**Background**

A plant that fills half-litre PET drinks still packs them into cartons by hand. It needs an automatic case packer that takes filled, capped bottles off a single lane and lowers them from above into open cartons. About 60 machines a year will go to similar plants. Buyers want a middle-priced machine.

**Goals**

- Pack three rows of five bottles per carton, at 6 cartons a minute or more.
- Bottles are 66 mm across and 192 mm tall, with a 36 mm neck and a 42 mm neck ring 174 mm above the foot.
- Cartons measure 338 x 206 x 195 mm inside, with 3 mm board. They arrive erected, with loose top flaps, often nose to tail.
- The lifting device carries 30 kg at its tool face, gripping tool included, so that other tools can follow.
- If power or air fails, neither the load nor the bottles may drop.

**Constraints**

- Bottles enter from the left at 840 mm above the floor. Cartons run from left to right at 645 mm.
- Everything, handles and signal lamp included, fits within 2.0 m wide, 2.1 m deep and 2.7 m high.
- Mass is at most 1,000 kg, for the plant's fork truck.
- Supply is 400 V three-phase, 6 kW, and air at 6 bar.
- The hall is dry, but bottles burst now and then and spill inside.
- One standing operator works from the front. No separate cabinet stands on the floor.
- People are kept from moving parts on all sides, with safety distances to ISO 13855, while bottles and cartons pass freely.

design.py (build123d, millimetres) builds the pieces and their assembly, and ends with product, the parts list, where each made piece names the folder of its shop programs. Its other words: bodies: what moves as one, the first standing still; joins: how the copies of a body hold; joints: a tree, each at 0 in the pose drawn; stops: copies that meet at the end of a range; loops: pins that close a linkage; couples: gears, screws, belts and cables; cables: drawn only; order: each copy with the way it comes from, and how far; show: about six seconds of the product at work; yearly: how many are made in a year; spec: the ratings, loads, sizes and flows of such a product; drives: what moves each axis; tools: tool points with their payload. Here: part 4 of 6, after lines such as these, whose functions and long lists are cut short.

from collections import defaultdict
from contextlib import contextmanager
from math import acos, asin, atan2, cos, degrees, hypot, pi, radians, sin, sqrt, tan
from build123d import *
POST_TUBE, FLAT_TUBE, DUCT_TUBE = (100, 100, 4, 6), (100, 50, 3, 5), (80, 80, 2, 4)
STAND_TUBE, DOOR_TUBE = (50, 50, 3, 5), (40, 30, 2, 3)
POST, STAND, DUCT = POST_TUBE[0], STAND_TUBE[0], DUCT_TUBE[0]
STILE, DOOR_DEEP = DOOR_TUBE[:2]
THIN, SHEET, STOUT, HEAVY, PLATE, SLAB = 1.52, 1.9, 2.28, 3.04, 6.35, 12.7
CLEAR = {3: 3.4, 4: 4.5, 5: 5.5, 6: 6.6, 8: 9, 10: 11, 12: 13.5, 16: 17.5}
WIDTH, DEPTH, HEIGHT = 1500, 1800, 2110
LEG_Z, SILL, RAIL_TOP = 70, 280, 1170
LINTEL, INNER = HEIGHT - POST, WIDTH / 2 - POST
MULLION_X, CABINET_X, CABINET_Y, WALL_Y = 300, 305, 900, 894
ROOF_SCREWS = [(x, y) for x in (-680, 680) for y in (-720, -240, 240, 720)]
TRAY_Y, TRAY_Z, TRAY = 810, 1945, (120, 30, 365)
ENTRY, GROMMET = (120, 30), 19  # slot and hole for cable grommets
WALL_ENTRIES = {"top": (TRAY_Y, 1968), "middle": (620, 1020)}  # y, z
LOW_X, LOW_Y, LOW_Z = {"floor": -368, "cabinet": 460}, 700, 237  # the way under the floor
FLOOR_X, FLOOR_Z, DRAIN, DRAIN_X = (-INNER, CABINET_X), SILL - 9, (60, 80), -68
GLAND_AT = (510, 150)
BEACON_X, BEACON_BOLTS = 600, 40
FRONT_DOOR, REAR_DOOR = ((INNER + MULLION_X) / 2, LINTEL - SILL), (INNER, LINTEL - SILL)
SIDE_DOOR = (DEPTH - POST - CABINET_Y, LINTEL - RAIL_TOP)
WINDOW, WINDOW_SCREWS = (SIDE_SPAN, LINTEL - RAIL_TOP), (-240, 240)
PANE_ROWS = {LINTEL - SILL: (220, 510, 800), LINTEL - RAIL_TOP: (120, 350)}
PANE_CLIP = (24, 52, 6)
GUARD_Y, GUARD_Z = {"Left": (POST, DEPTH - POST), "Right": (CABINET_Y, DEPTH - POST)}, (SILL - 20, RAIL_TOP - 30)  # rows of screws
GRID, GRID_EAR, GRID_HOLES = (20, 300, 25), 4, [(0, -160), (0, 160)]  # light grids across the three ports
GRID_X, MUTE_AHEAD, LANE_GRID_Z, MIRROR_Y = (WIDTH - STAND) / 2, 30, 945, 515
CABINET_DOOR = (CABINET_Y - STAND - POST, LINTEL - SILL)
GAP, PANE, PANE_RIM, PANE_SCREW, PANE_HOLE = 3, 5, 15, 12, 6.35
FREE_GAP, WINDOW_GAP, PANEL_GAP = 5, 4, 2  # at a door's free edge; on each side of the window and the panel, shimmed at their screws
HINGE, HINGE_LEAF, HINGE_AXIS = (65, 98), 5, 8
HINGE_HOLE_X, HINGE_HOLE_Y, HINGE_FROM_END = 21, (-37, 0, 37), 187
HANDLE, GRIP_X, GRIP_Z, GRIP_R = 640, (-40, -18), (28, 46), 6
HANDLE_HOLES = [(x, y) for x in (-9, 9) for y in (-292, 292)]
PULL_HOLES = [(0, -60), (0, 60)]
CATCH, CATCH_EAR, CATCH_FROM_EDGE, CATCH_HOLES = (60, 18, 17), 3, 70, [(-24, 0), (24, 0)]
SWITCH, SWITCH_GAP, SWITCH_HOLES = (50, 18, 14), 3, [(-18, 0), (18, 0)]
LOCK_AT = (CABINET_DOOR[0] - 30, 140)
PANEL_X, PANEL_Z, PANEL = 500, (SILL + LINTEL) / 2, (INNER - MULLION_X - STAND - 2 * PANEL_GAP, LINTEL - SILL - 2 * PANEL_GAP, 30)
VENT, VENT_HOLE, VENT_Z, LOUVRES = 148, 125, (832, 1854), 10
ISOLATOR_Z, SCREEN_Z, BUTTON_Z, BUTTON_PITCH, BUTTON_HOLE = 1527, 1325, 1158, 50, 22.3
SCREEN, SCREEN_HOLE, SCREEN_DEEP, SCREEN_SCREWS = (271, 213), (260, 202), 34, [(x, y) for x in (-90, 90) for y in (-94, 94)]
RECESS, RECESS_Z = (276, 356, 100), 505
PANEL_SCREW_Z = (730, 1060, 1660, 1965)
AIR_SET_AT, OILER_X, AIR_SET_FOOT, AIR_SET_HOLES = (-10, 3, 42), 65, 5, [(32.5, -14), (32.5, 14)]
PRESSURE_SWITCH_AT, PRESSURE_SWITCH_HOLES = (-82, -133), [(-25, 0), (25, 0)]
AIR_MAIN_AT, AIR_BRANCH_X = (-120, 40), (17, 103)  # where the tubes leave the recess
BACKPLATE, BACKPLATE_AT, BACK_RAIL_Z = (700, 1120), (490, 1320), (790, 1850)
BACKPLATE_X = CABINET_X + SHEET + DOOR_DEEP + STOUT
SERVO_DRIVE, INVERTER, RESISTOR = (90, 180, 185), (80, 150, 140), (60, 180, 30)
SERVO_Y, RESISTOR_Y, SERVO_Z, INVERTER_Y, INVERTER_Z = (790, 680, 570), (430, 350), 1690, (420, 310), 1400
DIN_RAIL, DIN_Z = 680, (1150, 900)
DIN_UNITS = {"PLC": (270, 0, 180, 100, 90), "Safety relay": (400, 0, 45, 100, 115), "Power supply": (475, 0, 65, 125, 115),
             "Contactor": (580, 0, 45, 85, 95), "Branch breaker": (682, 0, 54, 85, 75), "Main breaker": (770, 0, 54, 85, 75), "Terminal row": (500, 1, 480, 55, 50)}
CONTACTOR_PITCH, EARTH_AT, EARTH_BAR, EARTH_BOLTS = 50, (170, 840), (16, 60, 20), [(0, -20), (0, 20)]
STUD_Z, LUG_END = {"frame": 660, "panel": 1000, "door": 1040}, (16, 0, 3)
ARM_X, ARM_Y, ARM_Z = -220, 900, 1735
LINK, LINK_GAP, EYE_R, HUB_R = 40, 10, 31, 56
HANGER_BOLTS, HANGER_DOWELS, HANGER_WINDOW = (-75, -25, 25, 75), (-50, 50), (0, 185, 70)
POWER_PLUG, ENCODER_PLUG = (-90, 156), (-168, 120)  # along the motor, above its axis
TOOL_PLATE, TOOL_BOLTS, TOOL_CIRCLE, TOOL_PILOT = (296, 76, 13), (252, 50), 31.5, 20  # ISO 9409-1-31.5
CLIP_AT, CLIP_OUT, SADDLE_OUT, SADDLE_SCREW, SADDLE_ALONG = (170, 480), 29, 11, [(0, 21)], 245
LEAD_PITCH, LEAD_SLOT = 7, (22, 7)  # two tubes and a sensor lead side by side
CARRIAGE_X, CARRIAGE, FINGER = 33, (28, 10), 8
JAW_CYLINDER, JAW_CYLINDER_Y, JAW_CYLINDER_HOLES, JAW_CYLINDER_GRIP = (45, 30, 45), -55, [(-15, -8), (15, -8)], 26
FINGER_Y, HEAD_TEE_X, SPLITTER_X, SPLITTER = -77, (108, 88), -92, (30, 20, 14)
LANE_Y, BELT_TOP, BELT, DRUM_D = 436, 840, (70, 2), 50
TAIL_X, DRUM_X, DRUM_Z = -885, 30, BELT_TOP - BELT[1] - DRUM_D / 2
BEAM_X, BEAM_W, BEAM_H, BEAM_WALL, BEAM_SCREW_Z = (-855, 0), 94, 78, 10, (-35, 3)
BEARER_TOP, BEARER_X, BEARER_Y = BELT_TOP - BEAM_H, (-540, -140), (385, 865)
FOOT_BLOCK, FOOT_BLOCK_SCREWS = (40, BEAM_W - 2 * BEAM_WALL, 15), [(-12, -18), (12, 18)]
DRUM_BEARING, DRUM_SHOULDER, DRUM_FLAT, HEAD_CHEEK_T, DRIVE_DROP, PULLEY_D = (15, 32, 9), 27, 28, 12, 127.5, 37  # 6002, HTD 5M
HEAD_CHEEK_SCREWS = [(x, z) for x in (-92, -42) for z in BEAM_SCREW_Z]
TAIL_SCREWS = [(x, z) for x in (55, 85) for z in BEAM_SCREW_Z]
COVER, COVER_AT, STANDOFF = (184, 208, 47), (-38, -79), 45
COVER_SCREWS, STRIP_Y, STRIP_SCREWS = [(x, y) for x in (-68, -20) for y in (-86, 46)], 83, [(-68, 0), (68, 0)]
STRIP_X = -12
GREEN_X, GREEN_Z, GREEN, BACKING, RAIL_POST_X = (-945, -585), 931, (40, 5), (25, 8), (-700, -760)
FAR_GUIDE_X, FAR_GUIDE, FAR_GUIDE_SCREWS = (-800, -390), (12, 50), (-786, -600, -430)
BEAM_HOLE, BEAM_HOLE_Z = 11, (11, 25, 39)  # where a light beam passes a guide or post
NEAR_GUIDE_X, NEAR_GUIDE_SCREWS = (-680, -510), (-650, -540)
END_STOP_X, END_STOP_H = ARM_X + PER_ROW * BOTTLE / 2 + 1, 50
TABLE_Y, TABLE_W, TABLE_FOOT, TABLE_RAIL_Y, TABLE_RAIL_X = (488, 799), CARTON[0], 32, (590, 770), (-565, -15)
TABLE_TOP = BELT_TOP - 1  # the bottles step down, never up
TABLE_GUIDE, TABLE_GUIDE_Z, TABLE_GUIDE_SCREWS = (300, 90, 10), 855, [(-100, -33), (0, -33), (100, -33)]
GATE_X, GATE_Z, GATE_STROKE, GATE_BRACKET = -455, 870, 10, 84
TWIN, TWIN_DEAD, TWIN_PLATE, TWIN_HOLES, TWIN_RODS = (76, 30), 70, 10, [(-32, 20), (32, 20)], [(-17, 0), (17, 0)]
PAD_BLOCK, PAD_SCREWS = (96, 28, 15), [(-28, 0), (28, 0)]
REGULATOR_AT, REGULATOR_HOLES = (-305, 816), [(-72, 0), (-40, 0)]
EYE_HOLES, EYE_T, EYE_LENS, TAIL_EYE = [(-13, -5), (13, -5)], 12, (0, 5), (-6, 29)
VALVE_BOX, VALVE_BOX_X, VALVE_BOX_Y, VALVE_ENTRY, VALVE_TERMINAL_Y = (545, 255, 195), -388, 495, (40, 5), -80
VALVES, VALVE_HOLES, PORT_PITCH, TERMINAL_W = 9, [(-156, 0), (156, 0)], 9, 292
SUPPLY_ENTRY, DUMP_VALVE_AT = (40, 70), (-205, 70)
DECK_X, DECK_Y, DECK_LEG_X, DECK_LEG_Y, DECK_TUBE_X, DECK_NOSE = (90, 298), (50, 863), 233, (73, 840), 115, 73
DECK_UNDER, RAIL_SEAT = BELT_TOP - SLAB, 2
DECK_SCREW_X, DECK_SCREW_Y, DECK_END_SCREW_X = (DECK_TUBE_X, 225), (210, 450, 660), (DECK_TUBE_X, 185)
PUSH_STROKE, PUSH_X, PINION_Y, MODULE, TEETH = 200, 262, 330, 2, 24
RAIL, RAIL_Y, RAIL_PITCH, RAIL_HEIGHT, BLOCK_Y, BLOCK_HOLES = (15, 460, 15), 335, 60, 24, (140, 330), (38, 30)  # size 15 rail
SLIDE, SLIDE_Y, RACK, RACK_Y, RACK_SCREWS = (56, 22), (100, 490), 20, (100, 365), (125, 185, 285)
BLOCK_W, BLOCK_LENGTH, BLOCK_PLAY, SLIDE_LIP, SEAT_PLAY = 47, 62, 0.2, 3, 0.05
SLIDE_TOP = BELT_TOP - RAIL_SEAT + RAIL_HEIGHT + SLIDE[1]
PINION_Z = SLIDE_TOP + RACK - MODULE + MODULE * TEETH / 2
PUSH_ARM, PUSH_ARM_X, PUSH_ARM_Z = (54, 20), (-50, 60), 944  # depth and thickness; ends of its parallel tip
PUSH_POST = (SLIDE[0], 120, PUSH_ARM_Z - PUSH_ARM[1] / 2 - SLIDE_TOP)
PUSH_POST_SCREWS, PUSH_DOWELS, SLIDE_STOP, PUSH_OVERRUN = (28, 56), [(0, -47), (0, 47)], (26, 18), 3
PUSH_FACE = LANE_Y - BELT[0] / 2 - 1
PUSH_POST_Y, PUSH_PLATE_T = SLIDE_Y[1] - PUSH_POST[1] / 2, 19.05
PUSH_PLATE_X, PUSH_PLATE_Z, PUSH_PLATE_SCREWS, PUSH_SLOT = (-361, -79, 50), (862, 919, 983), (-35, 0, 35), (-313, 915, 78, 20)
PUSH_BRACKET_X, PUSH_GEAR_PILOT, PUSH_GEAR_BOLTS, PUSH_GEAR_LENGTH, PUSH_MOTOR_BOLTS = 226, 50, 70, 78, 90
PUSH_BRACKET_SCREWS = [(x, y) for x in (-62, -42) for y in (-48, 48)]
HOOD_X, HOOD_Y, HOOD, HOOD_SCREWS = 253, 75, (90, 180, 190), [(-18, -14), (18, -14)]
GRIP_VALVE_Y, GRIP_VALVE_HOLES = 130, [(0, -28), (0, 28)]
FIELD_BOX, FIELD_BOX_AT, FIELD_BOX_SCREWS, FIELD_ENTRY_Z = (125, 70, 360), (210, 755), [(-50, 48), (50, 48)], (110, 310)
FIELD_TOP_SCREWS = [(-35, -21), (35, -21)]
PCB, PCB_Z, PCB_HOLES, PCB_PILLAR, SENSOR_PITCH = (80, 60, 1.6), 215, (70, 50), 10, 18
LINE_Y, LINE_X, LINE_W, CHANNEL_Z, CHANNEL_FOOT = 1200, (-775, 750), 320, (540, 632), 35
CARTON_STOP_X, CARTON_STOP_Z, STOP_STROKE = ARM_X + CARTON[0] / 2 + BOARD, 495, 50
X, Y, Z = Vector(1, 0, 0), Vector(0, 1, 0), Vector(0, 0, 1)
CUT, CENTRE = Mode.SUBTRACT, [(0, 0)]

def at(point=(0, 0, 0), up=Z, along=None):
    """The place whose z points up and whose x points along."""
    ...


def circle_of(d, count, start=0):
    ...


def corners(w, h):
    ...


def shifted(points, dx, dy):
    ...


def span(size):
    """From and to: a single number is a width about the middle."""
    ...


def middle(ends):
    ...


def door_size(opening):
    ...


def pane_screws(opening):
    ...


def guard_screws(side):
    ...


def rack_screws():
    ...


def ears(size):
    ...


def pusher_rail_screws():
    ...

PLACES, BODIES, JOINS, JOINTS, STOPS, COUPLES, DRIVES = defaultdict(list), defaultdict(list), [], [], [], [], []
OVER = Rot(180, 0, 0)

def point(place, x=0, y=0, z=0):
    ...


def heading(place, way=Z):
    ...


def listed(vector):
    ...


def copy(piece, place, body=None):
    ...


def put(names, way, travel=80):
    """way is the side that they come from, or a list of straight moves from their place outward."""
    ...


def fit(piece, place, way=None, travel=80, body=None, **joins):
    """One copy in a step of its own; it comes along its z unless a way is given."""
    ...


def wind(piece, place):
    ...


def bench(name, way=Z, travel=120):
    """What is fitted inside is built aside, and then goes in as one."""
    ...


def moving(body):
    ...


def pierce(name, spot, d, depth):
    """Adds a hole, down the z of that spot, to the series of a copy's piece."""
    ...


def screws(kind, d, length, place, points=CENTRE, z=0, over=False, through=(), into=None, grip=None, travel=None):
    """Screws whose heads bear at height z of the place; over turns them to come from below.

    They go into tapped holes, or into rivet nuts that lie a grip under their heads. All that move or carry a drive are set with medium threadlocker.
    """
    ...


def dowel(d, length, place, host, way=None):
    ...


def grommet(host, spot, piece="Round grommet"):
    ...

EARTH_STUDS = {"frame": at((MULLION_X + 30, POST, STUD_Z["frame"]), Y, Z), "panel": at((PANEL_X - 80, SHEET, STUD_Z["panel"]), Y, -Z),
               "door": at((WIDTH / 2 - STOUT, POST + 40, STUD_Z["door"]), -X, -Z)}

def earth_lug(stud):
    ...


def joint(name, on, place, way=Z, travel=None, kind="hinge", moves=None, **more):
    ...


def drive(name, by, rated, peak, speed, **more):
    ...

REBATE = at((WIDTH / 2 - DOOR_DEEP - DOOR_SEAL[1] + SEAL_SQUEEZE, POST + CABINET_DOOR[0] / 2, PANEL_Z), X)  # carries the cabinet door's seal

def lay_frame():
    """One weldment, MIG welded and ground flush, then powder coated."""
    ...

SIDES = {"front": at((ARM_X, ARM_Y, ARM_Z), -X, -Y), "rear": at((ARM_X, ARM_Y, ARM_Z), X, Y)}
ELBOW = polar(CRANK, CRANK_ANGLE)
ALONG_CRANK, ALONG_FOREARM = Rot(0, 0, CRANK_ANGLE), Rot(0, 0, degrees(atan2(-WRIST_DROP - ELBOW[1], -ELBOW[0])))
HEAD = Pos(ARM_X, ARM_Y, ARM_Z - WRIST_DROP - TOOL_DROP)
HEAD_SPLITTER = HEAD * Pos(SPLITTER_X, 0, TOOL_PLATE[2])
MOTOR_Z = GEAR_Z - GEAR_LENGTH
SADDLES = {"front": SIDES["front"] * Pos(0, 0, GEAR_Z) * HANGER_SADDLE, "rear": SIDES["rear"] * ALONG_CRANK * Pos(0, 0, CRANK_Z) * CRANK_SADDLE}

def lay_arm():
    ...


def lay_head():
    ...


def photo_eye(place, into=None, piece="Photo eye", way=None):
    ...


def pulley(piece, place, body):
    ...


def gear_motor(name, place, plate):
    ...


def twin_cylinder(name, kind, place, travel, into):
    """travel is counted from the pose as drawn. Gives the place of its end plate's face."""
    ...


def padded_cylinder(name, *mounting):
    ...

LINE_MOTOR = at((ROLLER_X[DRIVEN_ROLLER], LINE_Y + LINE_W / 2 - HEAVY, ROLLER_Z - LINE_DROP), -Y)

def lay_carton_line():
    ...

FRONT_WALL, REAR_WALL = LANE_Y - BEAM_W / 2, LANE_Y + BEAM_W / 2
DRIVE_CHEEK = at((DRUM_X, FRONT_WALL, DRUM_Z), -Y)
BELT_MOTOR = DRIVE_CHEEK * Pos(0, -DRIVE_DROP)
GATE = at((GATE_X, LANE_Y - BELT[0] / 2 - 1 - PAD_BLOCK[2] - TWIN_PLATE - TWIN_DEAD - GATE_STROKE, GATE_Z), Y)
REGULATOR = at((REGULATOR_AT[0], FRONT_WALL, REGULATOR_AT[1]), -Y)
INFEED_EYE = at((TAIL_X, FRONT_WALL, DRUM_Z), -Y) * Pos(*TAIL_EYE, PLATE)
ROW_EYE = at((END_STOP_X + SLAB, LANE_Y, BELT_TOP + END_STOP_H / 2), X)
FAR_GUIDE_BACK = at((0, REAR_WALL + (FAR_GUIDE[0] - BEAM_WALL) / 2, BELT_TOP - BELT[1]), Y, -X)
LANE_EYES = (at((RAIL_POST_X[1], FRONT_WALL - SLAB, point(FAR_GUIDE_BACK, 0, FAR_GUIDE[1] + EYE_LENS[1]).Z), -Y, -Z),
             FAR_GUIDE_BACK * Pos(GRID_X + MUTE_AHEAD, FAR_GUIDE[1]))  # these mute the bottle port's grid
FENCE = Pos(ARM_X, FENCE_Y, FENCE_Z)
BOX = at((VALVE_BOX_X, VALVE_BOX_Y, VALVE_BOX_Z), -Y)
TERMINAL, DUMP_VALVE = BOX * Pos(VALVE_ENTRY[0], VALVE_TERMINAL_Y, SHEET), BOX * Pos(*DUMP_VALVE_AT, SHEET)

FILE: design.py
def lay_valve_box():
    box = fit("Valve box", BOX)
    for k, x in enumerate(BEARER_X):
        screws("Cap", 6, 16, BOX, [(x - VALVE_BOX_X, y) for y in (-90, 90)], SHEET, through=[box], into=f"Infeed leg-{k + 1}", grip=SHEET, travel=150)
    for entry in (VALVE_ENTRY, SUPPLY_ENTRY):
        fit("Cable grommet", BOX * Pos(*entry, SHEET), travel=20, snap=[box])
    for piece, place, points in (("Valve terminal", TERMINAL, VALVE_HOLES), ("Dump valve", DUMP_VALVE, GRIP_VALVE_HOLES)):
        fit(piece, place)
        screws("Button", 4, 16, place, points, 6, into=box, grip=6)
    cover = fit("Valve box cover", BOX, travel=VALVE_BOX[2])
    screws("Button", 4, 12, BOX, corners(VALVE_BOX[0] - 32, 200), VALVE_BOX[2], through=[cover], into=box, grip=SHEET)

def lay_infeed():
    fence = twin_cylinder("row fence", "Stop", FENCE, (-STOP_STROKE, 0), "Fence bearer-1")
    feet = [Pos(x, LANE_Y, BEARER_TOP) for x in BEARER_X]
    for k, foot in enumerate(feet):
        fit("Foot block", foot)
        screws("Button", 6, 30, foot, FOOT_BLOCK_SCREWS, FOOT_BLOCK[2], into=f"Infeed bearer-{k + 1}", grip=FOOT_BLOCK[2])
    with bench("belt conveyor", [Z * 220, -Y * 120, -X * 900]):
        beam = fit("Infeed beam", Pos(0, LANE_Y, BELT_TOP))
        head, tail = at((DRUM_X, LANE_Y, DRUM_Z), -Y), at((TAIL_X, LANE_Y, DRUM_Z), -Y)
        drum = fit("Head drum", head, X, body="head drum")
        idler, _ = put([copy("Tail drum", tail, "tail drum"), copy("Tail axle", tail)], -X)
        for piece, out in (("Drive cheek", 1), ("Bearing cheek", -1)):
            with bench(piece.lower(), -Y * out, 60):
                plate = fit(piece, head * Pos(0, 0, out * BEAM_W / 2 - HEAD_CHEEK_T * (out < 0)))
                spot = head * Pos(0, 0, out * BEAM_W / 2 - DRUM_BEARING[2] * (out < 0))
                outer, inner = put([copy("Drum bearing outer", spot), copy("Drum bearing inner", spot, "head drum")], Y * out, 20)
                JOINS.extend([[inner, drum, "press"]] + [[outer, plate, "press"]] * (out > 0))
            screws("Cap", 6, 20, head, HEAD_CHEEK_SCREWS, out * (BEAM_W / 2 + HEAD_CHEEK_T), out < 0, into=beam)
            fit("Tail plate", tail * Pos(0, 0, out * BEAM_W / 2 - PLATE * (out < 0)), -Y * out)
            screws("Cap", 6, 16, tail, TAIL_SCREWS, out * (BEAM_W / 2 + PLATE), out < 0, into=beam)
            screws("Cap", 8, 20, tail, CENTRE, out * (BEAM_W / 2 + PLATE), out < 0)
        photo_eye(INFEED_EYE)
        gear_motor("bottle belt", BELT_MOTOR, HEAD_CHEEK_T)
        wheels = [pulley("Timing pulley", place * Pos(0, 0, HEAD_CHEEK_T + 4), body) for place, body in ((DRIVE_CHEEK, "head drum"), (BELT_MOTOR, "bottle belt"))]
        joint("head drum", "frame", head, -Z)
        joint("tail drum", "frame", tail, -Z)
        COUPLES.append({"follows": "head drum", "drive": "bottle belt", "between": wheels, "belt": wind("Timing belt", DRIVE_CHEEK * Pos(0, 0, HEAD_CHEEK_T + 22) * Rot(0, 0, -90))})
        COUPLES.append({"follows": "tail drum", "drive": "head drum", "between": [idler, drum], "belt": wind("Bottle belt", tail)})
        lid = DRIVE_CHEEK * Pos(*COVER_AT, HEAD_CHEEK_T + STANDOFF + SHEET)
        put([copy("Cover standoff", lid * Pos(x, y, -STANDOFF - SHEET)) for x, y in COVER_SCREWS], -Y, 15)
        cover = fit("Drive cover", lid)
        screws("Button", 4, 10, lid, COVER_SCREWS)
        strip = fit("Cover strip", lid * Pos(STRIP_X, STRIP_Y))
        screws("Button", 4, 12, lid * Pos(STRIP_X, STRIP_Y), STRIP_SCREWS, SHEET, through=[strip], into=cover, grip=SHEET)
    for out in (-Y, Y):
        screws("Cap", 6, 20, at((0, LANE_Y, BEARER_TOP + FOOT_BLOCK[2] / 2), out), [(x, 0) for x in BEARER_X], BEAM_W / 2, through=[beam])
    for piece, foot, row in (("Far guide", Pos(0, REAR_WALL - BEAM_WALL / 2, BELT_TOP - BELT[1]), FAR_GUIDE_SCREWS),
                             ("Near guide", Pos(0, FRONT_WALL + BEAM_WALL / 2, BELT_TOP), NEAR_GUIDE_SCREWS)):
        fit(piece, foot)
        screws("Cap", 5, 60, foot, [(x, 0) for x in row], FAR_GUIDE[1])
    for z in BEAM_HOLE_Z:
        pierce("Far guide-1", FAR_GUIDE_BACK * Pos(GRID_X, z), BEAM_HOLE, FAR_GUIDE[0])
    with moving("row fence"):
        fit("Row fence", fence)
        screws("Button", 5, 10, fence, PAD_SCREWS, THIN)
    wall = at((0, FRONT_WALL, DRUM_Z), -Y)
    posts = []
    for x in RAIL_POST_X:
        posts.append(fit("Rail post", at((x, FRONT_WALL, GREEN_Z), -Y)))
        screws("Cap", 6, 20, wall, [(x, z) for z in BEAM_SCREW_Z], SLAB, through=posts[-1:], into=beam, travel=100)
    bar = fit("Bottle rail bar", at((middle(GREEN_X), FRONT_WALL, GREEN_Z), Y))
    fit("Bottle rail", at((middle(GREEN_X), FRONT_WALL + BACKING[1], GREEN_Z), Y))
    for x, post in zip(RAIL_POST_X, posts):
        screws("Sunk", 5, 25, at((x, FRONT_WALL, GREEN_Z), Y), z=BACKING[1] + GREEN[1], through=[bar], into=post)
    pierce(posts[1], LANE_EYES[0] * Pos(*EYE_LENS), BEAM_HOLE, SLAB)
    for eye, host in zip(LANE_EYES, (posts[1], "Far guide-1")):
        photo_eye(eye, host, "Muting eye", Z)
    bracket = fit("Gate bracket", Pos(GATE_X, FRONT_WALL, GATE_Z - TWIN[1] / 2), -Y)
    screws("Cap", 6, 12, wall, [(GATE_X + x, z) for x in (-26, 26) for z in BEAM_SCREW_Z], HEAVY, through=[bracket], into=beam)
    padded_cylinder("bottle gate", "Gate", GATE, (0, GATE_STROKE), bracket)
    fit("Gate regulator", REGULATOR)
    fit("Gate regulator knob", REGULATOR * Pos(0, 0, 24))
    screws("Cap", 4, 30, REGULATOR, REGULATOR_HOLES, 24, into=beam)
    fit("End stop", at((END_STOP_X, LANE_Y, BELT_TOP), X), Z)
    screws("Cap", 5, 60, Pos(END_STOP_X + SLAB / 2, LANE_Y, BELT_TOP), [(0, y) for y in span(BEAM_W - BEAM_WALL)], END_STOP_H)
    photo_eye(ROW_EYE)
    with bench("table", Z):
        table = fit("Collating table", Pos(ARM_X, middle(TABLE_Y), TABLE_TOP))
        fit("Table stop", at((ARM_X, TABLE_Y[1], TABLE_GUIDE_Z), Y), weld=[table])
    for k, y in enumerate(TABLE_RAIL_Y):
        screws("Button", 5, 16, Pos(ARM_X, y, BEARER_TOP + DOOR_DEEP), [(x, 0) for x in span(TABLE_W + 42)], SHEET, through=[table], into=f"Table rail-{k + 1}", grip=SHEET)
    for out in (-X, X):
        side = at((ARM_X + out.X * TABLE_W / 2, TABLE_Y[1] - TABLE_GUIDE[0] / 2, TABLE_GUIDE_Z), out, Z.cross(out))
        guide = fit("Table guide", side, travel=20)
        screws("Button", 4, 20, side, TABLE_GUIDE_SCREWS, TABLE_GUIDE[2], through=[guide], into=table, grip=TABLE_GUIDE[2])


PUSH_GEAR = at((PUSH_BRACKET_X, PINION_Y, PINION_Z), X)
PUSH_MOTOR = PUSH_GEAR * Pos(0, 0, -PUSH_GEAR_LENGTH)
GRIP_VALVE = Pos(HOOD_X, GRIP_VALVE_Y, BELT_TOP + HOOD[2])
FIELD = Pos(*FIELD_BOX_AT, BELT_TOP)
SENSOR_BOARD = FIELD * at((0, FIELD_BOX[1] / 2 - SHEET - PCB_PILLAR, PCB_Z), -Y)


def lay_pusher():
    rail, slide, top = Pos(PUSH_X, RAIL_Y, BELT_TOP - RAIL_SEAT), Pos(PUSH_X, 0, SLIDE_TOP - SLIDE[1]), Pos(0, 0, BELT_TOP)
    deck = fit("Pusher deck", Pos(0, 0, DECK_UNDER))
    for k in (0, 1):
        for host, points in (("Deck tube", [(DECK_SCREW_X[k], y) for y in DECK_SCREW_Y]), ("Deck cross tube", [(x, DECK_LEG_Y[k]) for x in DECK_END_SCREW_X])):
            screws("Button", 6, 30, top, points, through=[deck], into=f"{host}-{k + 1}", grip=SLAB)
    fit("Pusher rail", rail)
    screws("Cap", 4, 20, rail, pusher_rail_screws(), RAIL[2] - 5.3, into=deck)
    blocks = [fit("Pusher block", rail * Pos(0, y - RAIL_Y), Y, RAIL[1], "pusher") for y in BLOCK_Y]
    ends = (-PUSH_OVERRUN, PUSH_STROKE + PUSH_OVERRUN)  # the buffers stand beyond the working stroke
    for carriage, y, end, out in zip(blocks, BLOCK_Y, ends, span(BLOCK_LENGTH + SLIDE_STOP[0])):
        spot = Pos(PUSH_X + 17, y + end + out, BELT_TOP)
        STOPS.append({"joint": "pusher", "at": end, "between": [carriage, fit("Slide buffer", spot, travel=30)]})
        screws("Cap", 8, 20, spot, z=SLIDE_STOP[1] - 8, into=deck, travel=60)
    with moving("pusher"):
        with bench("pusher slide", Z):
            fit("Pusher slide", slide)
            rack = fit("Rack", Pos(PUSH_X, 0, SLIDE_TOP))
            screws("Cap", 6, 20, slide, rack_screws(), SLIDE[1] / 2, True)
            post, face = Pos(PUSH_X, PUSH_POST_Y, SLIDE_TOP), at((0, PUSH_FACE, PUSH_ARM_Z), -Y)
            with bench("pusher post", Z, 30):
                host = fit("Pusher post", post)
                for x, y in PUSH_DOWELS:
                    dowel(10, 80, post * Pos(x, y, (PUSH_POST[2] - 80) / 2), host)
            arm = fit("Pusher arm", post * Pos(0, 0, PUSH_POST[2]))
            screws("Cap", 8, 90, post, corners(*PUSH_POST_SCREWS), PUSH_POST[2] + PUSH_ARM[1])
            fit("Pusher plate", face)
            screws("Cap", 8, 65, face, [(x, 0) for x in PUSH_PLATE_SCREWS], -PUSH_ARM[0], True, [arm])
        screws("Cap", 5, 40, slide, [p for y in BLOCK_Y for p in shifted(corners(*BLOCK_HOLES), 0, y)], SLIDE[1])
    bracket, wheel = Pos(PUSH_BRACKET_X, PINION_Y, BELT_TOP), at((PUSH_X, PINION_Y, PINION_Z), X)
    with bench("pusher drive", Z):
        fit("Pusher bracket", bracket)
        _, output, sun = put([copy("Pusher gearbox", PUSH_GEAR), copy("Pusher output", PUSH_GEAR, "pusher pinion"), copy("Pusher sun", PUSH_GEAR, "pusher rotor")], -X)
        screws("Cap", 5, 16, PUSH_GEAR, circle_of(PUSH_GEAR_BOLTS, 4, 45), PLATE)
        motor = put([copy("Pusher motor", PUSH_MOTOR), copy("Pusher rotor", PUSH_MOTOR, "pusher rotor")], -X, 40)
        screws("Cap", 5, 20, PUSH_MOTOR, circle_of(PUSH_MOTOR_BOLTS, 4, 45), -8, True)
        with moving("pusher pinion"):
            pinion = fit("Pinion", wheel, travel=34)
            screws("Set", 5, 8, wheel * at((0, 16, RACK / 2 + 6), Y))
    screws("Cap", 6, 16, bracket, PUSH_BRACKET_SCREWS, PLATE, into=deck)
    feed = pi * MODULE * TEETH / 360
    joint("pusher pinion", "frame", PUSH_GEAR, travel=[end / feed for end in ends], after={"row fence": -STOP_STROKE})
    joint("pusher rotor", "frame", PUSH_MOTOR)
    joint("pusher", "frame", slide * Pos(0, middle(BLOCK_Y)), Y, ends, "slide")
    COUPLES.append({"follows": "pusher", "drive": "pusher pinion", "ratio": feed, "between": [rack, pinion]})
    COUPLES.append({"follows": "pusher rotor", "drive": "pusher pinion", "ratio": 10, "between": [sun, output], "unit": True})
    drive("pusher pinion", motor, 22, 66, 1800)  # 2.4 and 7.1 N m x 10 x 0.94; 3000 rpm
    with bench("hood", Z):
        hood = fit("Pusher hood", Pos(HOOD_X, HOOD_Y, BELT_TOP))
        fit("Hood leg", at((HOOD_X, HOOD_Y + HOOD[1], BELT_TOP), -Y), Y, weld=[hood])
        put([copy("Gripper valve", GRIP_VALVE), copy("Gripper valve coil", GRIP_VALVE)], Z)
        screws("Button", 4, 16, GRIP_VALVE, GRIP_VALVE_HOLES, 6, into=hood, grip=6)
    screws("Button", 5, 10, Pos(HOOD_X, HOOD_Y, BELT_TOP), HOOD_SCREWS, HEAVY, into=deck)


def lay_field_box():
    w, d, h = FIELD_BOX
    with bench("field box", Z, 200):
        box = fit("Field box", FIELD)
        for z in FIELD_ENTRY_Z:
            grommet(box, FIELD * at((0, d / 2, z), Y))
        for x, y in corners(*PCB_HOLES):
            pierce(box, SENSOR_BOARD * Pos(x, y, -PCB_PILLAR), CLEAR[3], 4)
            fit("Board standoff", SENSOR_BOARD * Pos(x, y, -PCB_PILLAR))
            fit("Board nut", SENSOR_BOARD * Pos(x, y, -PCB_PILLAR - SHEET) * OVER, travel=10)
        fit("Sensor board", SENSOR_BOARD)
        screws("Cap", 3, 6, SENSOR_BOARD, corners(*PCB_HOLES), PCB[2])
        with bench("field box cover", -Y):
            cover = fit("Field box cover", FIELD)
        screws("Button", 4, 12, FIELD * at((0, d / 2, h / 2), Y), corners(w - 22, h - 80), through=[box], into=cover, grip=SHEET)
        screws("Button", 4, 12, FIELD, FIELD_TOP_SCREWS, h, through=[box], into=cover, grip=SHEET)
    for foot, turn in ((box, 0), (cover, 180)):
        screws("Button", 5, 10, FIELD * Rot(0, 0, turn), FIELD_BOX_SCREWS, SHEET, through=[foot], into="Pusher deck-1", travel=400)


BACK = at((BACKPLATE_X, 0, 0), X)
FACE = at((PANEL_X, 0, 0), -Y)
AIR = at((PANEL_X, RECESS[2], RECESS_Z), -Y)
AIR_SET = AIR * Pos(*AIR_SET_AT)
AIR_INLET = AIR_SET * at((-110, 0, 0), -X, Z)
AIR_TEES = AIR_SET * Pos(OILER_X + 48, 106) * Rot(0, 0, 90), AIR_SET * Pos(OILER_X + 48 - 106, 106)
AIR_BRANCHES = AIR_TEES[0] * at((24, 0, 0), X), AIR_TEES[1] * at((0, 24, 0), Y)
ENTRIES = {**{f"{name.title()} entry": (at((CABINET_X + SHEET, y, z), X), "Cabinet wall-1") for name, (y, z) in WALL_ENTRIES.items()},
           "Floor entry": (at((LOW_X["cabinet"], LOW_Y, SILL), -Z, Y), "Cabinet floor-1")}
BUTTONS = ("Start button", "Reset button", "Stop button", "Emergency stop", "Power lamp")


def lay_cabinet():
    for piece, (place, host) in ENTRIES.items():
        fit(piece, place, travel=20, snap=[host])
    fit("Cable grommet", at((LOW_X["floor"], LOW_Y, FLOOR_Z), -Z, Y), snap=["Middle floor-1"])
    grid_y, line = LINE_Y + 20 - GRID[1] / 2, point(LINE_MOTOR, -54, -28, -120)  # where the leads of the carton grids and the line motor rise
    for host, x, y in (("Line floor-1", 75 - INNER, grid_y), ("Line floor-1", INNER - 75, grid_y), ("Rear floor-1", line.X, line.Y)):
        grommet(host, at((x, y, FLOOR_Z), -Z))
    fit("Supply gland", Pos(*GLAND_AT, SILL) * OVER, travel=20)
    fit("Gland nut", Pos(*GLAND_AT, SILL + SHEET), travel=20)
    earth_lug("frame")
    with bench("backplate", [X * 100, -Y * 15, X * 350]):
        plate = fit("Backplate", BACK * Pos(*BACKPLATE_AT, -STOUT))
        fit("Cable grommet", BACK * Pos(*WALL_ENTRIES["middle"]), travel=20, snap=[plate])
        units = [*zip(("Arm servo drive", "Arm servo drive", "Pusher servo drive"), SERVO_Y, [SERVO_Z] * 3, [SERVO_DRIVE] * 3),
                 *[("Braking resistor", y, SERVO_Z, RESISTOR) for y in RESISTOR_Y], *[("Inverter", y, INVERTER_Z, INVERTER) for y in INVERTER_Y]]
        for piece, y, z, size in units:
            fit(piece, BACK * Pos(y, z))
            screws("Button", 5, 16, BACK * Pos(y, z), ears(size), 3, into=plate, grip=3)
        rails = []
        for z in DIN_Z:
            rails.append(fit("DIN rail", BACK * Pos(BACKPLATE_AT[0], z)))
            screws("Button", 5, 16, BACK * Pos(BACKPLATE_AT[0], z), [(x, 0) for x in (-320, 0, 320)], 1, through=rails[-1:], into=plate, grip=1)
        for piece, (y, row, w, *_) in DIN_UNITS.items():
            for k in range(1 + (piece == "Contactor")):
                fit(piece, BACK * Pos(y + k * CONTACTOR_PITCH, DIN_Z[row]), travel=30, snap=[rails[row]])
        fit("Earth bar", BACK * Pos(*EARTH_AT))
        screws("Cap", 5, 30, BACK * Pos(*EARTH_AT), EARTH_BOLTS, EARTH_BAR[2], through=[plate])
        put([copy("Earth nut", BACK * Pos(*p, -STOUT) * OVER) for p in shifted(EARTH_BOLTS, *EARTH_AT)], -X, 15)
    for k, z in enumerate(BACK_RAIL_Z):
        screws("Button", 5, 16, BACK * Pos(BACKPLATE_AT[0], z), [(x, 0) for x in (-330, -110, 110, 330)], through=[plate], into=f"Backplate rail-{k + 1}", grip=STOUT)


def lay_air_set(recess):
    oiler, up, down = AIR_SET * Pos(OILER_X, 0), at((0, 22, 0), Y), at((0, -36, 0), -Y)
    with bench("air set", -Y):
        fit("Air set face", oiler, glue=[fit("Air set body", AIR_SET)])  # comes stuck on
        for piece, spot in (("Air bowl", AIR_SET * down), ("Air bowl", oiler * down), ("Regulator knob", AIR_SET * up), ("Air set cap", oiler * up),
                            ("Air set cap", AIR_SET * down * Pos(0, 0, 92)), ("Air gauge", AIR_SET * Pos(0, -12, 23))):
            fit(piece, spot, travel=15)
        fit("Slide valve", AIR_SET * at((-24, 0, 0), -X), travel=15)
        fit("Air elbow", AIR_INLET, travel=15)
        host = fit("Air elbow", oiler * at((48, 0, 0), X, Y), travel=15)
        for start, tee, branch in zip((oiler * at((48, 10, 0), Y), AIR_TEES[0] * at((0, 10, 0), Y)), AIR_TEES, AIR_BRANCHES):
            tube = fit("Air tube", start, travel=20, press=[host])  # a collet and an O-ring hold each push-in joint
            host = fit("Air tee", tee, heading(start), 20, press=[tube])
            fit("Air reducer", branch, travel=20, press=[host])
    screws("Cap", 4, 16, AIR_SET, AIR_SET_HOLES, AIR_SET_FOOT - AIR_SET_AT[2], into=recess, grip=AIR_SET_FOOT, travel=80)
    switch = AIR * Pos(*PRESSURE_SWITCH_AT)
    fit("Pressure display", switch, glue=[fit("Pressure switch", switch)])  # comes built in
    screws("Button", 4, 16, switch, PRESSURE_SWITCH_HOLES, 3, into=recess, grip=3)
    pierce(recess, switch, 24, 4)
    grommet(recess, AIR * Pos(*AIR_MAIN_AT, -SHEET) * OVER, "Main grommet")
    for x in AIR_BRANCH_X:
        grommet(recess, AIR * at((x, RECESS[1] / 2, AIR_SET_AT[2]), Y), "Branch grommet")


def lay_panel():
    with bench("control panel", -Y, 140):
        panel = fit("Control panel", FACE * Pos(0, PANEL_Z))
        recess = fit("Air recess", AIR * Pos(0, 0, -SHEET) * OVER, weld=[panel])  # the corners of recess, panel and cabinet door are welded shut
        fit("Earth stud", EARTH_STUDS["panel"], weld=[panel])
        earth_lug("panel")
        for z in VENT_Z:
            fit("Vent", FACE * Pos(0, z), travel=30, snap=[panel])
        fit("Cabinet fan", FACE * Pos(0, VENT_Z[0], -16), Y)
        screws("Cap", 4, 35, FACE * Pos(0, VENT_Z[0]), corners(105, 105), -41, True)
        put([copy(piece, FACE * Pos(0, SCREEN_Z)) for piece in ("Touch screen", "Screen glass")], -Y)
        fit("Screen clamp", FACE * Pos(0, SCREEN_Z), Y)
        screws("Button", 4, 10, FACE * Pos(0, SCREEN_Z), SCREEN_SCREWS, -SCREEN_DEEP - 3, True)
        handle = put([copy("Isolator plate", FACE * Pos(0, ISOLATOR_Z)), copy("Isolator knob", FACE * Pos(0, ISOLATOR_Z), "isolator")], -Y)
        joint("isolator", "frame", FACE * Pos(0, ISOLATOR_Z), -Z, (0, 90), holds_by=handle)
        fit("Isolator block", FACE * Pos(0, ISOLATOR_Z, -SHEET), Y)
        for k, piece in enumerate(BUTTONS, -2):
            fit(piece, FACE * Pos(k * BUTTON_PITCH, BUTTON_Z))
            fit("Contact block", FACE * Pos(k * BUTTON_PITCH, BUTTON_Z, -SHEET), Y)
        lay_air_set(recess)
        JOINS.append([wind("Panel seal", FACE * Pos(0, PANEL_Z, -POST_TUBE[3])), panel, "glue"])
    for out, host in ((X, "Front mullion-1"), (-X, "Front right post-1")):
        flange = at((PANEL_X - out.X * (PANEL[0] / 2 - SHEET), PANEL[2] - 10, 0), out, Z)
        screws("Button", 5, 20, flange, [(z, 0) for z in PANEL_SCREW_Z], through=[panel], into=host, grip=SHEET + PANEL_GAP)
        put([copy("Panel shim", at(point(flange, z, 0, -SHEET), -out, Y)) for z in PANEL_SCREW_Z], Y, 120)


def doorway(x, y, bottom, out, along):
    """The middle of an opening's hinge edge: x runs across the door and z outward."""
    return at((x, y, (bottom + LINTEL) / 2), out, along)


# Place, opening, and the copies that carry the hinges, the catch and the switch
DOORS = {
    "cabinet door": (doorway(WIDTH / 2, POST, SILL, X, Y), CABINET_DOOR, "Front right post-1", "Right sill-1", "Right lintel-1"),
    "front right door": (doorway(MULLION_X, 0, SILL, -Y, -X), FRONT_DOOR, "Front mullion-1", "Front sill-1", "Front lintel-1"),
    "front left door": (doorway(-INNER, 0, SILL, -Y, X), FRONT_DOOR, "Front left post-1", "Front sill-1", "Front lintel-1"),
    "rear left door": (doorway(-INNER, DEPTH, SILL, Y, X), REAR_DOOR, "Rear left post-1", "Rear sill-1", "Rear lintel-1"),
    "rear right door": (doorway(INNER, DEPTH, SILL, Y, -X), REAR_DOOR, "Rear right post-1", "Rear sill-1", "Rear lintel-1"),
    "right door": (doorway(WIDTH / 2, DEPTH - POST, RAIL_TOP, X, -Y), SIDE_DOOR, "Rear right post-1", "Right rail-1", "Right lintel-1"),
}
DOOR_PIECES = {FRONT_DOOR: ("Hinge stile", "Front door rail", "Handle stile", "Front pane"), REAR_DOOR: ("Hinge stile", "Rear door rail", "Handle stile", "Rear pane"),
               SIDE_DOOR: ("Side hinge stile", "Side door rail", "Side handle stile", "Side pane"), WINDOW: ("Window stile", "Window rail", "Window stile", "Window pane")}


def door_stop(name, up, behind):
    """Where the catch stands on the sill (up is +z), or the switch hangs under the lintel."""
    place, (w, h), *_ = DOORS[name]
    return at(point(place, w - CATCH_FROM_EDGE, 0, -DOOR_DEEP - behind) - up * (h / 2), up, heading(place, X))


def glazed_leaf(leaf, opening):
    (w, h), (hinged, rail, free, glazing) = door_size(opening), DOOR_PIECES[opening]
    members, rows, inside = [], [], -DOOR_DEEP - PANE
    for piece, corner, way in ((hinged, (-w / 2, h / 2), -Y), (rail, (-w / 2, -h / 2), X), (free, (w / 2, -h / 2), Y), (rail, (w / 2, h / 2), -X)):
        inward = Z.cross(way)
        spot = leaf * at(Vector(*corner, -DOOR_DEEP / 2) + inward * (STILE / 2), way, inward)
        members.append(fit(piece, spot, heading(spot, -X), weld=members[-1:] + members[:len(members) == 3]))
        rows.append([p for p in pane_screws(opening) if (Vector(p) - Vector(corner)).dot(inward) < STILE])
    fit(glazing, leaf * Pos(0, 0, inside), -heading(leaf))
    for member, row in zip(members, rows):
        for p in [p for p in row if opening == REAR_DOOR and round(p[1] * heading(leaf, Y).Z) == PANE_ROWS[opening[1]][0]]:
            row.remove(p)
            fit("Pane clip", leaf * Pos(*p, inside) * OVER)
            screws("Button", 4, 25, leaf, [p], inside - PANE_CLIP[2], True, into=member, grip=PANE + PANE_CLIP[2])
        if row:
            screws("Flange", 4, 16, leaf, row, inside, True, into=member, grip=PANE)
    return members[0], members[2], members[1 if heading(leaf, Y).Z > 0 else 3]


def cabinet_leaf(leaf, place):
    door, lock = fit("Cabinet door", leaf), place * Pos(*LOCK_AT)
    fit("Earth stud", EARTH_STUDS["door"], weld=[door])
    earth_lug("door")
    pair = put([copy("Lock body", lock), copy("Lock spindle", lock, "cabinet lock")], heading(lock))
    fit("Lock nut", lock * Pos(0, 0, -STOUT) * OVER)
    joint("cabinet lock", "cabinet door", lock, travel=(0, 90), holds_by=pair)
    return door, door, door


def swing_limit(across, out, r):
    """The angle at which an open door lays a rounded edge, so far across from its hinge and out from its face, on the flat opposite."""
    return 180 + degrees(atan2(HINGE_AXIS - out, across) + asin((HINGE_AXIS - r) / hypot(across, HINGE_AXIS - out)))


def lay_door(name):
    place, opening, post, sill, lintel = DOORS[name]
    leaf, out = place * Pos(GAP + door_size(opening)[0] / 2, 0), heading(place)
    if opening == CABINET_DOOR:  # it gives no way to what moves, and opens only by key
        catch = fit("Door seal", REBATE, glue=[f"Seal {bar}-{k}" for bar in ("stile", "rail") for k in (1, 2)])
    else:
        top, bottom = door_stop(name, -Z, SWITCH_GAP + SWITCH[1] / 2), door_stop(name, Z, CATCH[1] / 2)
        fit("Door switch", top, travel=30)
        screws("Cap", 4, 20, top, SWITCH_HOLES, SWITCH[2], into=lintel)
        catch = fit("Door catch", bottom, travel=30)
        screws("Cap", 3, 8, bottom, CATCH_HOLES, CATCH_EAR, into=sill)
    ends = span(opening[1] - 2 * HINGE_FROM_END)
    hinges = [place * Pos(GAP / 2, y) for y in ends + (0,) * (opening != SIDE_DOOR)]
    rows = [y + dy for y in ends + (0,) * (opening != SIDE_DOOR) for dy in HINGE_HOLE_Y]
    with moving(name), bench(name, out):
        hinged, free, foot = cabinet_leaf(leaf, place) if opening == CABINET_DOOR else glazed_leaf(leaf, opening)
        piece, points = ("Door handle", HANDLE_HOLES) if opening in (FRONT_DOOR, REAR_DOOR) else ("Door pull", PULL_HOLES)
        grip = leaf * Pos((door_size(opening)[0] - STILE) / 2, 0)
        handle = fit(piece, grip)
        screws("Button", 5, 20, grip, points, 8, into=free, grip=8)
        for hinge in hinges:
            put([copy("Hinge fixed leaf", hinge, "frame"), copy("Hinge moving leaf", hinge)], out)
        screws("Sunk", 5, 20, place, [(GAP / 2 + HINGE_HOLE_X, y) for y in rows], HINGE_LEAF, into=hinged, grip=HINGE_LEAF)
    screws("Sunk", 5, 20, place, [(GAP / 2 - HINGE_HOLE_X, y) for y in rows], HINGE_LEAF, into=post, grip=HINGE_LEAF)
    limit, meet = swing_limit(GAP / 2 + POST - POST_TUBE[3], -POST_TUBE[3], POST_TUBE[3]), [foot, post]
    if post == "Front mullion-1":
        limit, meet = swing_limit((GAP - STILE) / 2 + door_size(opening)[0] + GRIP_X[0] + GRIP_R, GRIP_Z[1] - GRIP_R, GRIP_R), [handle, "Front right post-1"]
    STOPS.extend([{"joint": name, "at": 0, "between": [foot, catch]}, {"joint": name, "at": limit, "between": meet}])
    shut = {"holds_by": [catch, foot]}
    if opening == CABINET_DOOR:
        with moving("cabinet lock"):
            tongue = fit("Lock tongue", place * Pos(*LOCK_AT, -STAND - 0.2), -out)
            screws("Cap", 6, 12, place, [LOCK_AT], -STAND - 4.2, True, travel=150)
        shut = {"holds_by": ["Side mullion-1", tongue], "after": {"cabinet lock": 90}}
    joint(name, "frame", place * Pos(GAP / 2, 0, HINGE_AXIS), -Y, (0, limit), **shut)


def lay_window():
    leaf = doorway(-WIDTH / 2 + 10, DEPTH / 2, RAIL_TOP, -X, Y)
    with bench("window", -X):
        stiles = glazed_leaf(leaf, WINDOW)
    for stile, post, inward in zip(stiles, ("Front left post-1", "Rear left post-1"), (X, -X)):
        reveal = leaf * at(inward * (STILE - door_size(WINDOW)[0] / 2) - Z * (DOOR_DEEP / 2), inward)
        for y in WINDOW_SCREWS:
            pierce(stile, reveal * Pos(y, 0), 11, 4)  # lets the head through to the far wall
        screws("Cap", 5, 25, reveal, [(y, 0) for y in WINDOW_SCREWS], DOOR_TUBE[2] - STILE, through=[stile], into=post, grip=DOOR_TUBE[2] + WINDOW_GAP, travel=70)
        put([copy("Window shim", at(point(reveal, y, 0, -STILE), -heading(reveal), -X)) for y in WINDOW_SCREWS], -X, 35)


GRIDS = {"Left": Pos(-GRID_X, LINE_Y, SILL), "Right": Pos(GRID_X, LINE_Y, SILL)}  # only the carton rails are blanked
LANE_GRID = at((-GRID_X, POST, LANE_GRID_Z), Y)


def lay_grids():
    bars = [("Light grid", LANE_GRID, "Front left post-1"), ("Grid mirror", LANE_GRID * Pos(0, 0, MIRROR_Y - POST) * OVER, "Mirror post-1")]
    for side, grid in GRIDS.items():
        bars += [("Light grid", grid, f"{side} sill-1"), ("Grid mirror", grid * Pos(0, 0, RAIL_TOP - STAND - SILL) * OVER, f"{side} rail-1")]
    for piece, spot, host in bars:
        fit(piece, spot, travel=30)
        screws("Cap", 3, 10, spot, GRID_HOLES, GRID_EAR, into=host)


def lay_guards():
    for side, out in (("Left", -1), ("Right", 1)):
        place = at((out * WIDTH / 2 - PANE * (out < 0), 0, 0), X)
        fit(f"{side} guard", place, X * out, 250)
        for z, host, grip in zip(GUARD_Z, ("sill", "rail"), (None, PANE)):
            screws("Flange", 4, 16, place, [p for p in guard_screws(side) if p[1] == z], PANE * (out > 0), out < 0, into=f"{side} {host}-1", grip=grip)


BEACON = Pos(BEACON_X, POST / 2, HEIGHT)


def lay_roof():
    place = Pos(0, DEPTH / 2, HEIGHT)
    roof = fit("Roof", place)
    for host, side in (("Left lintel-1", -1), ("Right lintel-1", 1)):
        screws("Button", 4, 8, place, [p for p in ROOF_SCREWS if p[0] * side > 0], THIN, through=[roof], into=host)
    for piece in ("Beacon base", "Beacon lens"):
        fit(piece, BEACON, travel=180)
    screws("Cap", 4, 20, BEACON, circle_of(BEACON_BOLTS, 3, 90), 14, into="Front lintel-1")
    pierce("Front lintel-1", BEACON, GROMMET, 8)
    grommet("Front lintel-1", BEACON * Pos(0, 0, -POST) * OVER, "Lintel grommet")


lay_frame()
lay_grids()
lay_carton_line()
lay_valve_box()
lay_infeed()
lay_pusher()
lay_field_box()
lay_arm()
lay_head()
lay_panel()
lay_cabinet()
for door_name in DOORS:
    lay_door(door_name)
lay_window()
lay_guards()
lay_roof()



CABLES = []  # tied to the tray, the tie bars and the tubes that they follow; ties and wiring ducts are left off
BLACK, GREY, BLUE, EARTH = "black rubber", "grey plastic", "#1f6fd0 plastic", "#8fbf2f plastic"
TRAY_RUN, TRAY_END = TRAY_Z + 17, CABINET_X - TRAY[2]
MID_Y, MID_Z = WALL_ENTRIES["middle"]
SHOULDER_LOOP, WRIST_LOOP = 190, 150  # how far the leads bow out above the shoulder and behind the wrist


def run(d, turns, body="frame"):
    """Points and directions along straights whose corners are bent at four diameters."""
    points = [Vector(p) for p in turns]
    legs = [b - a for a, b in zip(points, points[1:])]
    room = [leg.length * (0.95 if k in (0, len(legs) - 1) else 0.49) for k, leg in enumerate(legs)]
    ways = [leg.normalized() for leg in legs]
    through = [(points[0], ways[0])]
    for k, (corner, a, b) in enumerate(zip(points[1:], ways, ways[1:])):
        back = min(max(4 * d * tan(radians(a.get_angle(b)) / 2), 2 * d), room[k], room[k + 1])
        through += [(corner - a * back, a), (corner + b * back, b)]
    return [[body, listed(p), listed(way)] for p, way in through + [(points[-1], ways[-1])]]


def cable(d, finish, *turns, body="frame"):
    CABLES.append({"d": d, "finish": finish, "through": run(d, turns, body)})


def beside(turns, offset):
    """The way of a lead that keeps beside another round all its corners, starting so far off."""
    points = [Vector(p) for p in turns]
    ways = [(b - a).normalized() for a, b in zip(points, points[1:])]
    shifted_way = []
    for p, a, b in zip(points, ways[:1] + ways, ways + ways[-1:]):
        share = offset.dot(b) / (1 + a.dot(b))
        shifted_way.append(p + offset - a * share)
        offset = offset - (a + b) * share
    return shifted_way


def under_floor(aside, high):
    """Down through the cabinet's floor, and up again behind the valve box."""
    return [(LOW_X[end], LOW_Y + aside, z) for end, z in (("cabinet", high), ("cabinet", LOW_Z), ("floor", LOW_Z), ("floor", SILL + 90))]


def terminal(unit, side, aside=0):
    """y and z on the top (1) or the underside (-1) of a unit on the backplate."""
    units = {name: (y, DIN_Z[row], h) for name, (y, row, _, h, _) in DIN_UNITS.items()}
    units["Second contactor"] = (units["Contactor"][0] + CONTACTOR_PITCH, *units["Contactor"][1:])
    for name, places, z, size in (("Servo", SERVO_Y, SERVO_Z, SERVO_DRIVE), ("Resistor", RESISTOR_Y, SERVO_Z, RESISTOR), ("Inverter", INVERTER_Y, INVERTER_Z, INVERTER)):
        units.update({f"{name} {k + 1}": (y, z, size[1]) for k, y in enumerate(places)})
    y, z, h = units[unit]
    return y + aside, z + side * h / 2


def lead(out, end, lane):
    """From a terminal, so far out from the backplate, up or down to a lane."""
    y, z = terminal(*end)
    return [(BACKPLATE_X + out, y, z), (BACKPLATE_X + out, y, lane)]


def wire(d, finish, out, start, end, lane, riser=None, last_lane=None):
    between = [(BACKPLATE_X + out, riser, z) for z in (lane, last_lane)] if riser else []
    cable(d, finish, *lead(out, start, lane), *between, *lead(out, end, last_lane or lane)[::-1])

def wire_cabinet():
    gland_x, gland_y = GLAND_AT
    isolator, contacts = SHEET + 66, SHEET + 48
    cable(14, BLACK, (gland_x, gland_y, SILL - 22), (gland_x, gland_y, ISOLATOR_Z - 15), (gland_x, isolator, ISOLATOR_Z - 15))
    cable(5, EARTH, (gland_x - 10, gland_y, SILL + 10), (gland_x - 10, gland_y, EARTH_AT[1]), (BACKPLATE_X + 70, *EARTH_AT), (BACKPLATE_X + 20, *EARTH_AT))
    cable(5, EARTH, (BACKPLATE_X + 12, EARTH_AT[0] + 8, EARTH_AT[1]), *lead(12, ("Terminal row", -1, -230), EARTH_AT[1])[::-1])
    bar = Vector(BACKPLATE_X + EARTH_BAR[2] / 2, *EARTH_AT)
    frame, panel, door = [point(stud * Pos(0, 0, 1), *LUG_END) for stud in EARTH_STUDS.values()]
    cable(5, EARTH, bar - Z * 30, bar - Z * 100, frame + Z * 25, frame)
    cable(5, EARTH, bar - Y * 8, bar - Y * 35, panel + Y * 70 - Z * 50, panel - Z * 50, panel)
    CABLES.append({"d": 5, "finish": EARTH, "through": [*run(5, [bar + (10, 0, 9), bar + (40, 0, 9), bar + (110, 20, 9), bar + (340, 20, 9), bar + (340, 20, 50)]),
                                                        *run(5, [door - Z * 30, door], "cabinet door")]})
    breaker = lead(40, ("Main breaker", 1), ISOLATOR_Z - 200)
    cable(12, BLACK, (PANEL_X + 20, isolator, ISOLATOR_Z + 18), (PANEL_X + 20, 520, ISOLATOR_Z + 18), (PANEL_X + 20, *breaker[1][1:]), *breaker[::-1])
    wire(10, BLACK, 40, ("Main breaker", -1, -10), ("Second contactor", -1), 1065)
    wire(10, BLACK, 40, ("Second contactor", 1), ("Contactor", 1), 1240)
    wire(10, BLACK, 25, ("Contactor", -1), ("Terminal row", 1, 0), 1065)
    wire(10, BLACK, 56, ("Main breaker", -1, 15), ("Branch breaker", -1), 1052)
    wire(6, BLACK, 56, ("Branch breaker", 1), ("Power supply", 1, 25), 1285)
    for k, (aside, riser) in enumerate(((225, 822), (150, 718), (100, 533))):
        wire(9, BLACK, 14 + 10 * k, ("Terminal row", 1, aside), (f"Servo {k + 1}", -1, 36 if k == 2 else -36), 965 + 5 * k, riser, 1550)
    for k, (aside, riser, lane) in enumerate(((-125, 432, 1280), (-195, 369, 1265))):
        wire(7, BLACK, 20 + 10 * k, ("Terminal row", 1, aside), (f"Inverter {k + 1}", -1, -35), 965, riser, lane)
    wire(5, GREY, 30, ("Power supply", -1, -15), ("Terminal row", 1, -85), 1000)
    wire(5, GREY, 50, ("Power supply", 1, -15), ("Safety relay", 1, 15), 1240)
    wire(5, GREY, 60, ("Power supply", 1, 5), ("PLC", 1, 70), 1250)
    wire(4, GREY, 70, ("Safety relay", 1, 10), ("Contactor", 1, -12), 1262)
    wire(4, GREY, 78, ("Safety relay", 1, 0), ("Second contactor", 1, 12), 1272)
    for k in range(3):  # safe torque off, and the brakes' 24 V
        wire(5, GREY, 86 + 7 * k, ("Safety relay", 1, 14), (f"Servo {k + 1}", -1, 10), 1295, 495, 1545)
    wire(4, GREY, 60, ("Safety relay", -1, -10), ("PLC", -1, 70), 1070)
    wire(5, GREY, 70, ("PLC", 1, -20), ("Inverter 2", -1), 1290)
    wire(5, GREY, 70, ("Inverter 2", 1), ("Inverter 1", 1, -20), 1510)
    wire(5, GREY, 70, ("Inverter 1", 1, 20), ("Servo 3", -1, -20), 1510)
    for k in (1, 2):
        wire(5, GREY, 70, (f"Servo {k + 1}", -1, 20), (f"Servo {k}", -1, -20), 1570)
        wire(6, BLACK, 4 + 10 * k, (f"Servo {k}", 1, 20), (f"Resistor {3 - k}", 1, 15), 1838 - 10 * k)
    plc = terminal("PLC", 0, -DIN_UNITS["PLC"][2] / 2)[0]
    cable(6, GREY, (400, plc, 1190), (400, 120, 1190), (400, 120, SCREEN_Z - 40), (400, SCREEN_DEEP, SCREEN_Z - 40))
    cable(6, GREY, (380, plc, 1190), (380, 135, 1190), (380, 135, 1940), (BEACON_X, POST / 2, 1940), BEACON.position)
    for k, piece in enumerate(BUTTONS):
        x, y, z = PANEL_X + (k - 2) * BUTTON_PITCH, 80 + 10 * k, 1140 - 8 * k
        start = [*lead(90, ("Safety relay", -1, 10), 1050), (x, terminal("Safety relay", -1, 10)[0], 1050), (x, y, 1050)] if piece == "Emergency stop" else [(360, plc, z), (360, y, z)]
        cable(4, GREY, *start, (x, y, BUTTON_Z), (x, contacts, BUTTON_Z))
    fan = lead(30, ("Terminal row", -1, -200), VENT_Z[0])
    cable(4, GREY, *fan, (PANEL_X - 10, *fan[1][1:]), (PANEL_X - 10, 41, VENT_Z[0]))
    switch = point(AIR, *PRESSURE_SWITCH_AT) - X * 6
    cable(4, GREY, *lead(switch.X - BACKPLATE_X, ("PLC", -1, -75), switch.Z), switch)


def into_tray(out, end, aside):
    start = lead(out, end, terminal(*end)[1] + 50)
    return *start, (start[0][0], TRAY_Y + aside, TRAY_RUN)


def wire_arm():
    window = ARM_Z + HANGER_WINDOW[1]
    for k, side in enumerate(SIDES):
        motor = SIDES[side] * Pos(0, 0, MOTOR_Z)
        power, encoder = point(motor, 0, POWER_PLUG[1], POWER_PLUG[0] + 75), point(motor, -45, ENCODER_PLUG[1], ENCODER_PLUG[0])
        near, far, behind = -34 + 30 * k, -19 + 30 * k, encoder + heading(motor, -X) * 55
        if side == "front":
            to_power = [(TRAY_END - 52, TRAY_Y + near, TRAY_RUN), (TRAY_END - 52, ARM_Y, power.Z)]
            to_encoder = [(TRAY_END - 40, TRAY_Y + far, TRAY_RUN), (TRAY_END - 40, behind.Y, window + 30), (TRAY_END + 20, behind.Y, behind.Z)]
        else:
            to_power = [(TRAY_END - 18, TRAY_Y + near, TRAY_RUN), (TRAY_END - 18, ARM_Y - 10, window), (ARM_X - 170, ARM_Y - 10, window), power + X * 40]
            to_encoder = [(TRAY_END - 12, TRAY_Y + far, TRAY_RUN), (TRAY_END - 12, ARM_Y + 15, window + 10), (ARM_X - 250, ARM_Y + 15, window + 10), (ARM_X - 290, behind.Y, window + 10)]
        cable(12, BLACK, *into_tray(165 - 20 * k, (f"Servo {k + 1}", 1, 20), near), *to_power, power)
        cable(8, BLACK, *into_tray(120 - 20 * k, (f"Servo {k + 1}", 1, 30), far), *to_encoder, behind, encoder)


def wire_head():
    """Closing air, opening air and the reed switches' lead follow the rear arm, with a free loop at shoulder, elbow and wrist."""
    frame, mid = SIDES["rear"], (LINK + LINK_GAP) / 2
    forearm, plc = frame * Pos(*ELBOW) * ALONG_FOREARM, lead(60, ("PLC", 1, -60), 1915)
    starts = []
    for k in (0, 1):
        valve, x, y = point(GRIP_VALVE, 8 * k - 24, 0, 92), 560 + 8 * k, MID_Y - 28 - 8 * k
        starts.append([valve, valve + Z * 60, (CABINET_X - 26, y, valve.Z + 75), (CABINET_X - 26, y, MID_Z), (x, y, MID_Z), (x, y, TRAY_RUN), (x, TRAY_Y + 22 + 8 * k, TRAY_RUN)])
    starts.append([*plc, (plc[0][0], TRAY_Y + 40, 1915), (plc[0][0], TRAY_Y + 40, TRAY_RUN)])
    ends = [point(HEAD, x, 0, TOOL_PLATE[2] + 32) for x in HEAD_TEE_X] + [point(HEAD_SPLITTER, -SPLITTER[0] / 2, 0, SPLITTER[2] + 10)]
    for d, finish, start, end, k in zip((6, 6, 5), (BLUE, BLUE, BLACK), starts, ends, (1, 0, -1)):
        drop, off = TRAY_END - 26 - LEAD_PITCH * k, LEAD_PITCH * k
        hanger = point(SADDLES["front"], -8, -off, SADDLE_OUT)
        rise, saddle = hanger - X * (26 + off), point(SADDLES["rear"], -45, -off, SADDLE_OUT)
        clip, bow = point(forearm, CLIP_AT[1] + 45, CLIP_OUT, mid + off), Vector(end.X, ARM_Y + WRIST_LOOP, end.Z)
        CABLES.append({"d": d, "finish": finish, "through": [
            *run(d, [*start, (drop, start[-1][1], TRAY_RUN), (drop, hanger.Y, TRAY_RUN), (drop, hanger.Y, hanger.Z), rise, rise + Z * 40]),
            *run(d, [(rise.X - 10, rise.Y, ARM_Z + SHOULDER_LOOP - 40), (rise.X - 18, rise.Y, ARM_Z + SHOULDER_LOOP), (saddle.X, saddle.Y - 10, ARM_Z + SHOULDER_LOOP), saddle,
                     point(SADDLES["rear"], 40, -off, SADDLE_OUT)], "rear crank"),
            *run(d, [*[point(forearm, x, y, z + off) for x, y, z in ((-68, 44, 0), (-15, 80, 12), (CLIP_AT[0] - 50, CLIP_OUT, mid))], clip, clip + Y * 35], "rear forearm"),
            *run(d, [bow + (0, 0, 90), bow + (0, 0, 40), end + Z * 40, end], "wrist")]})
    for side in (1, -1):
        cylinder = point(HEAD, side * CARRIAGE_X, side * JAW_CYLINDER_Y, JAW_CYLINDER[2] / 2)
        for x, along in zip(HEAD_TEE_X, (-2, 8)):  # the rod side closes the jaws, the cap side opens them
            tee, port = point(HEAD, x, 0, TOOL_PLATE[2] + 16), cylinder + (JAW_CYLINDER[0] / 2, side * along, 0)
            cable(4, BLUE, tee - Y * (18 * side), (tee.X, port.Y, tee.Z), (port.X, port.Y, tee.Z), body="wrist")
        plug = point(HEAD_SPLITTER, -SPLITTER[0] / 2, -side * SPLITTER[1] / 2, SPLITTER[2] / 2)
        cable(3, BLACK, plug, (plug.X, cylinder.Y, plug.Z), (cylinder.X - JAW_CYLINDER[0] / 2, cylinder.Y, plug.Z), body="wrist")
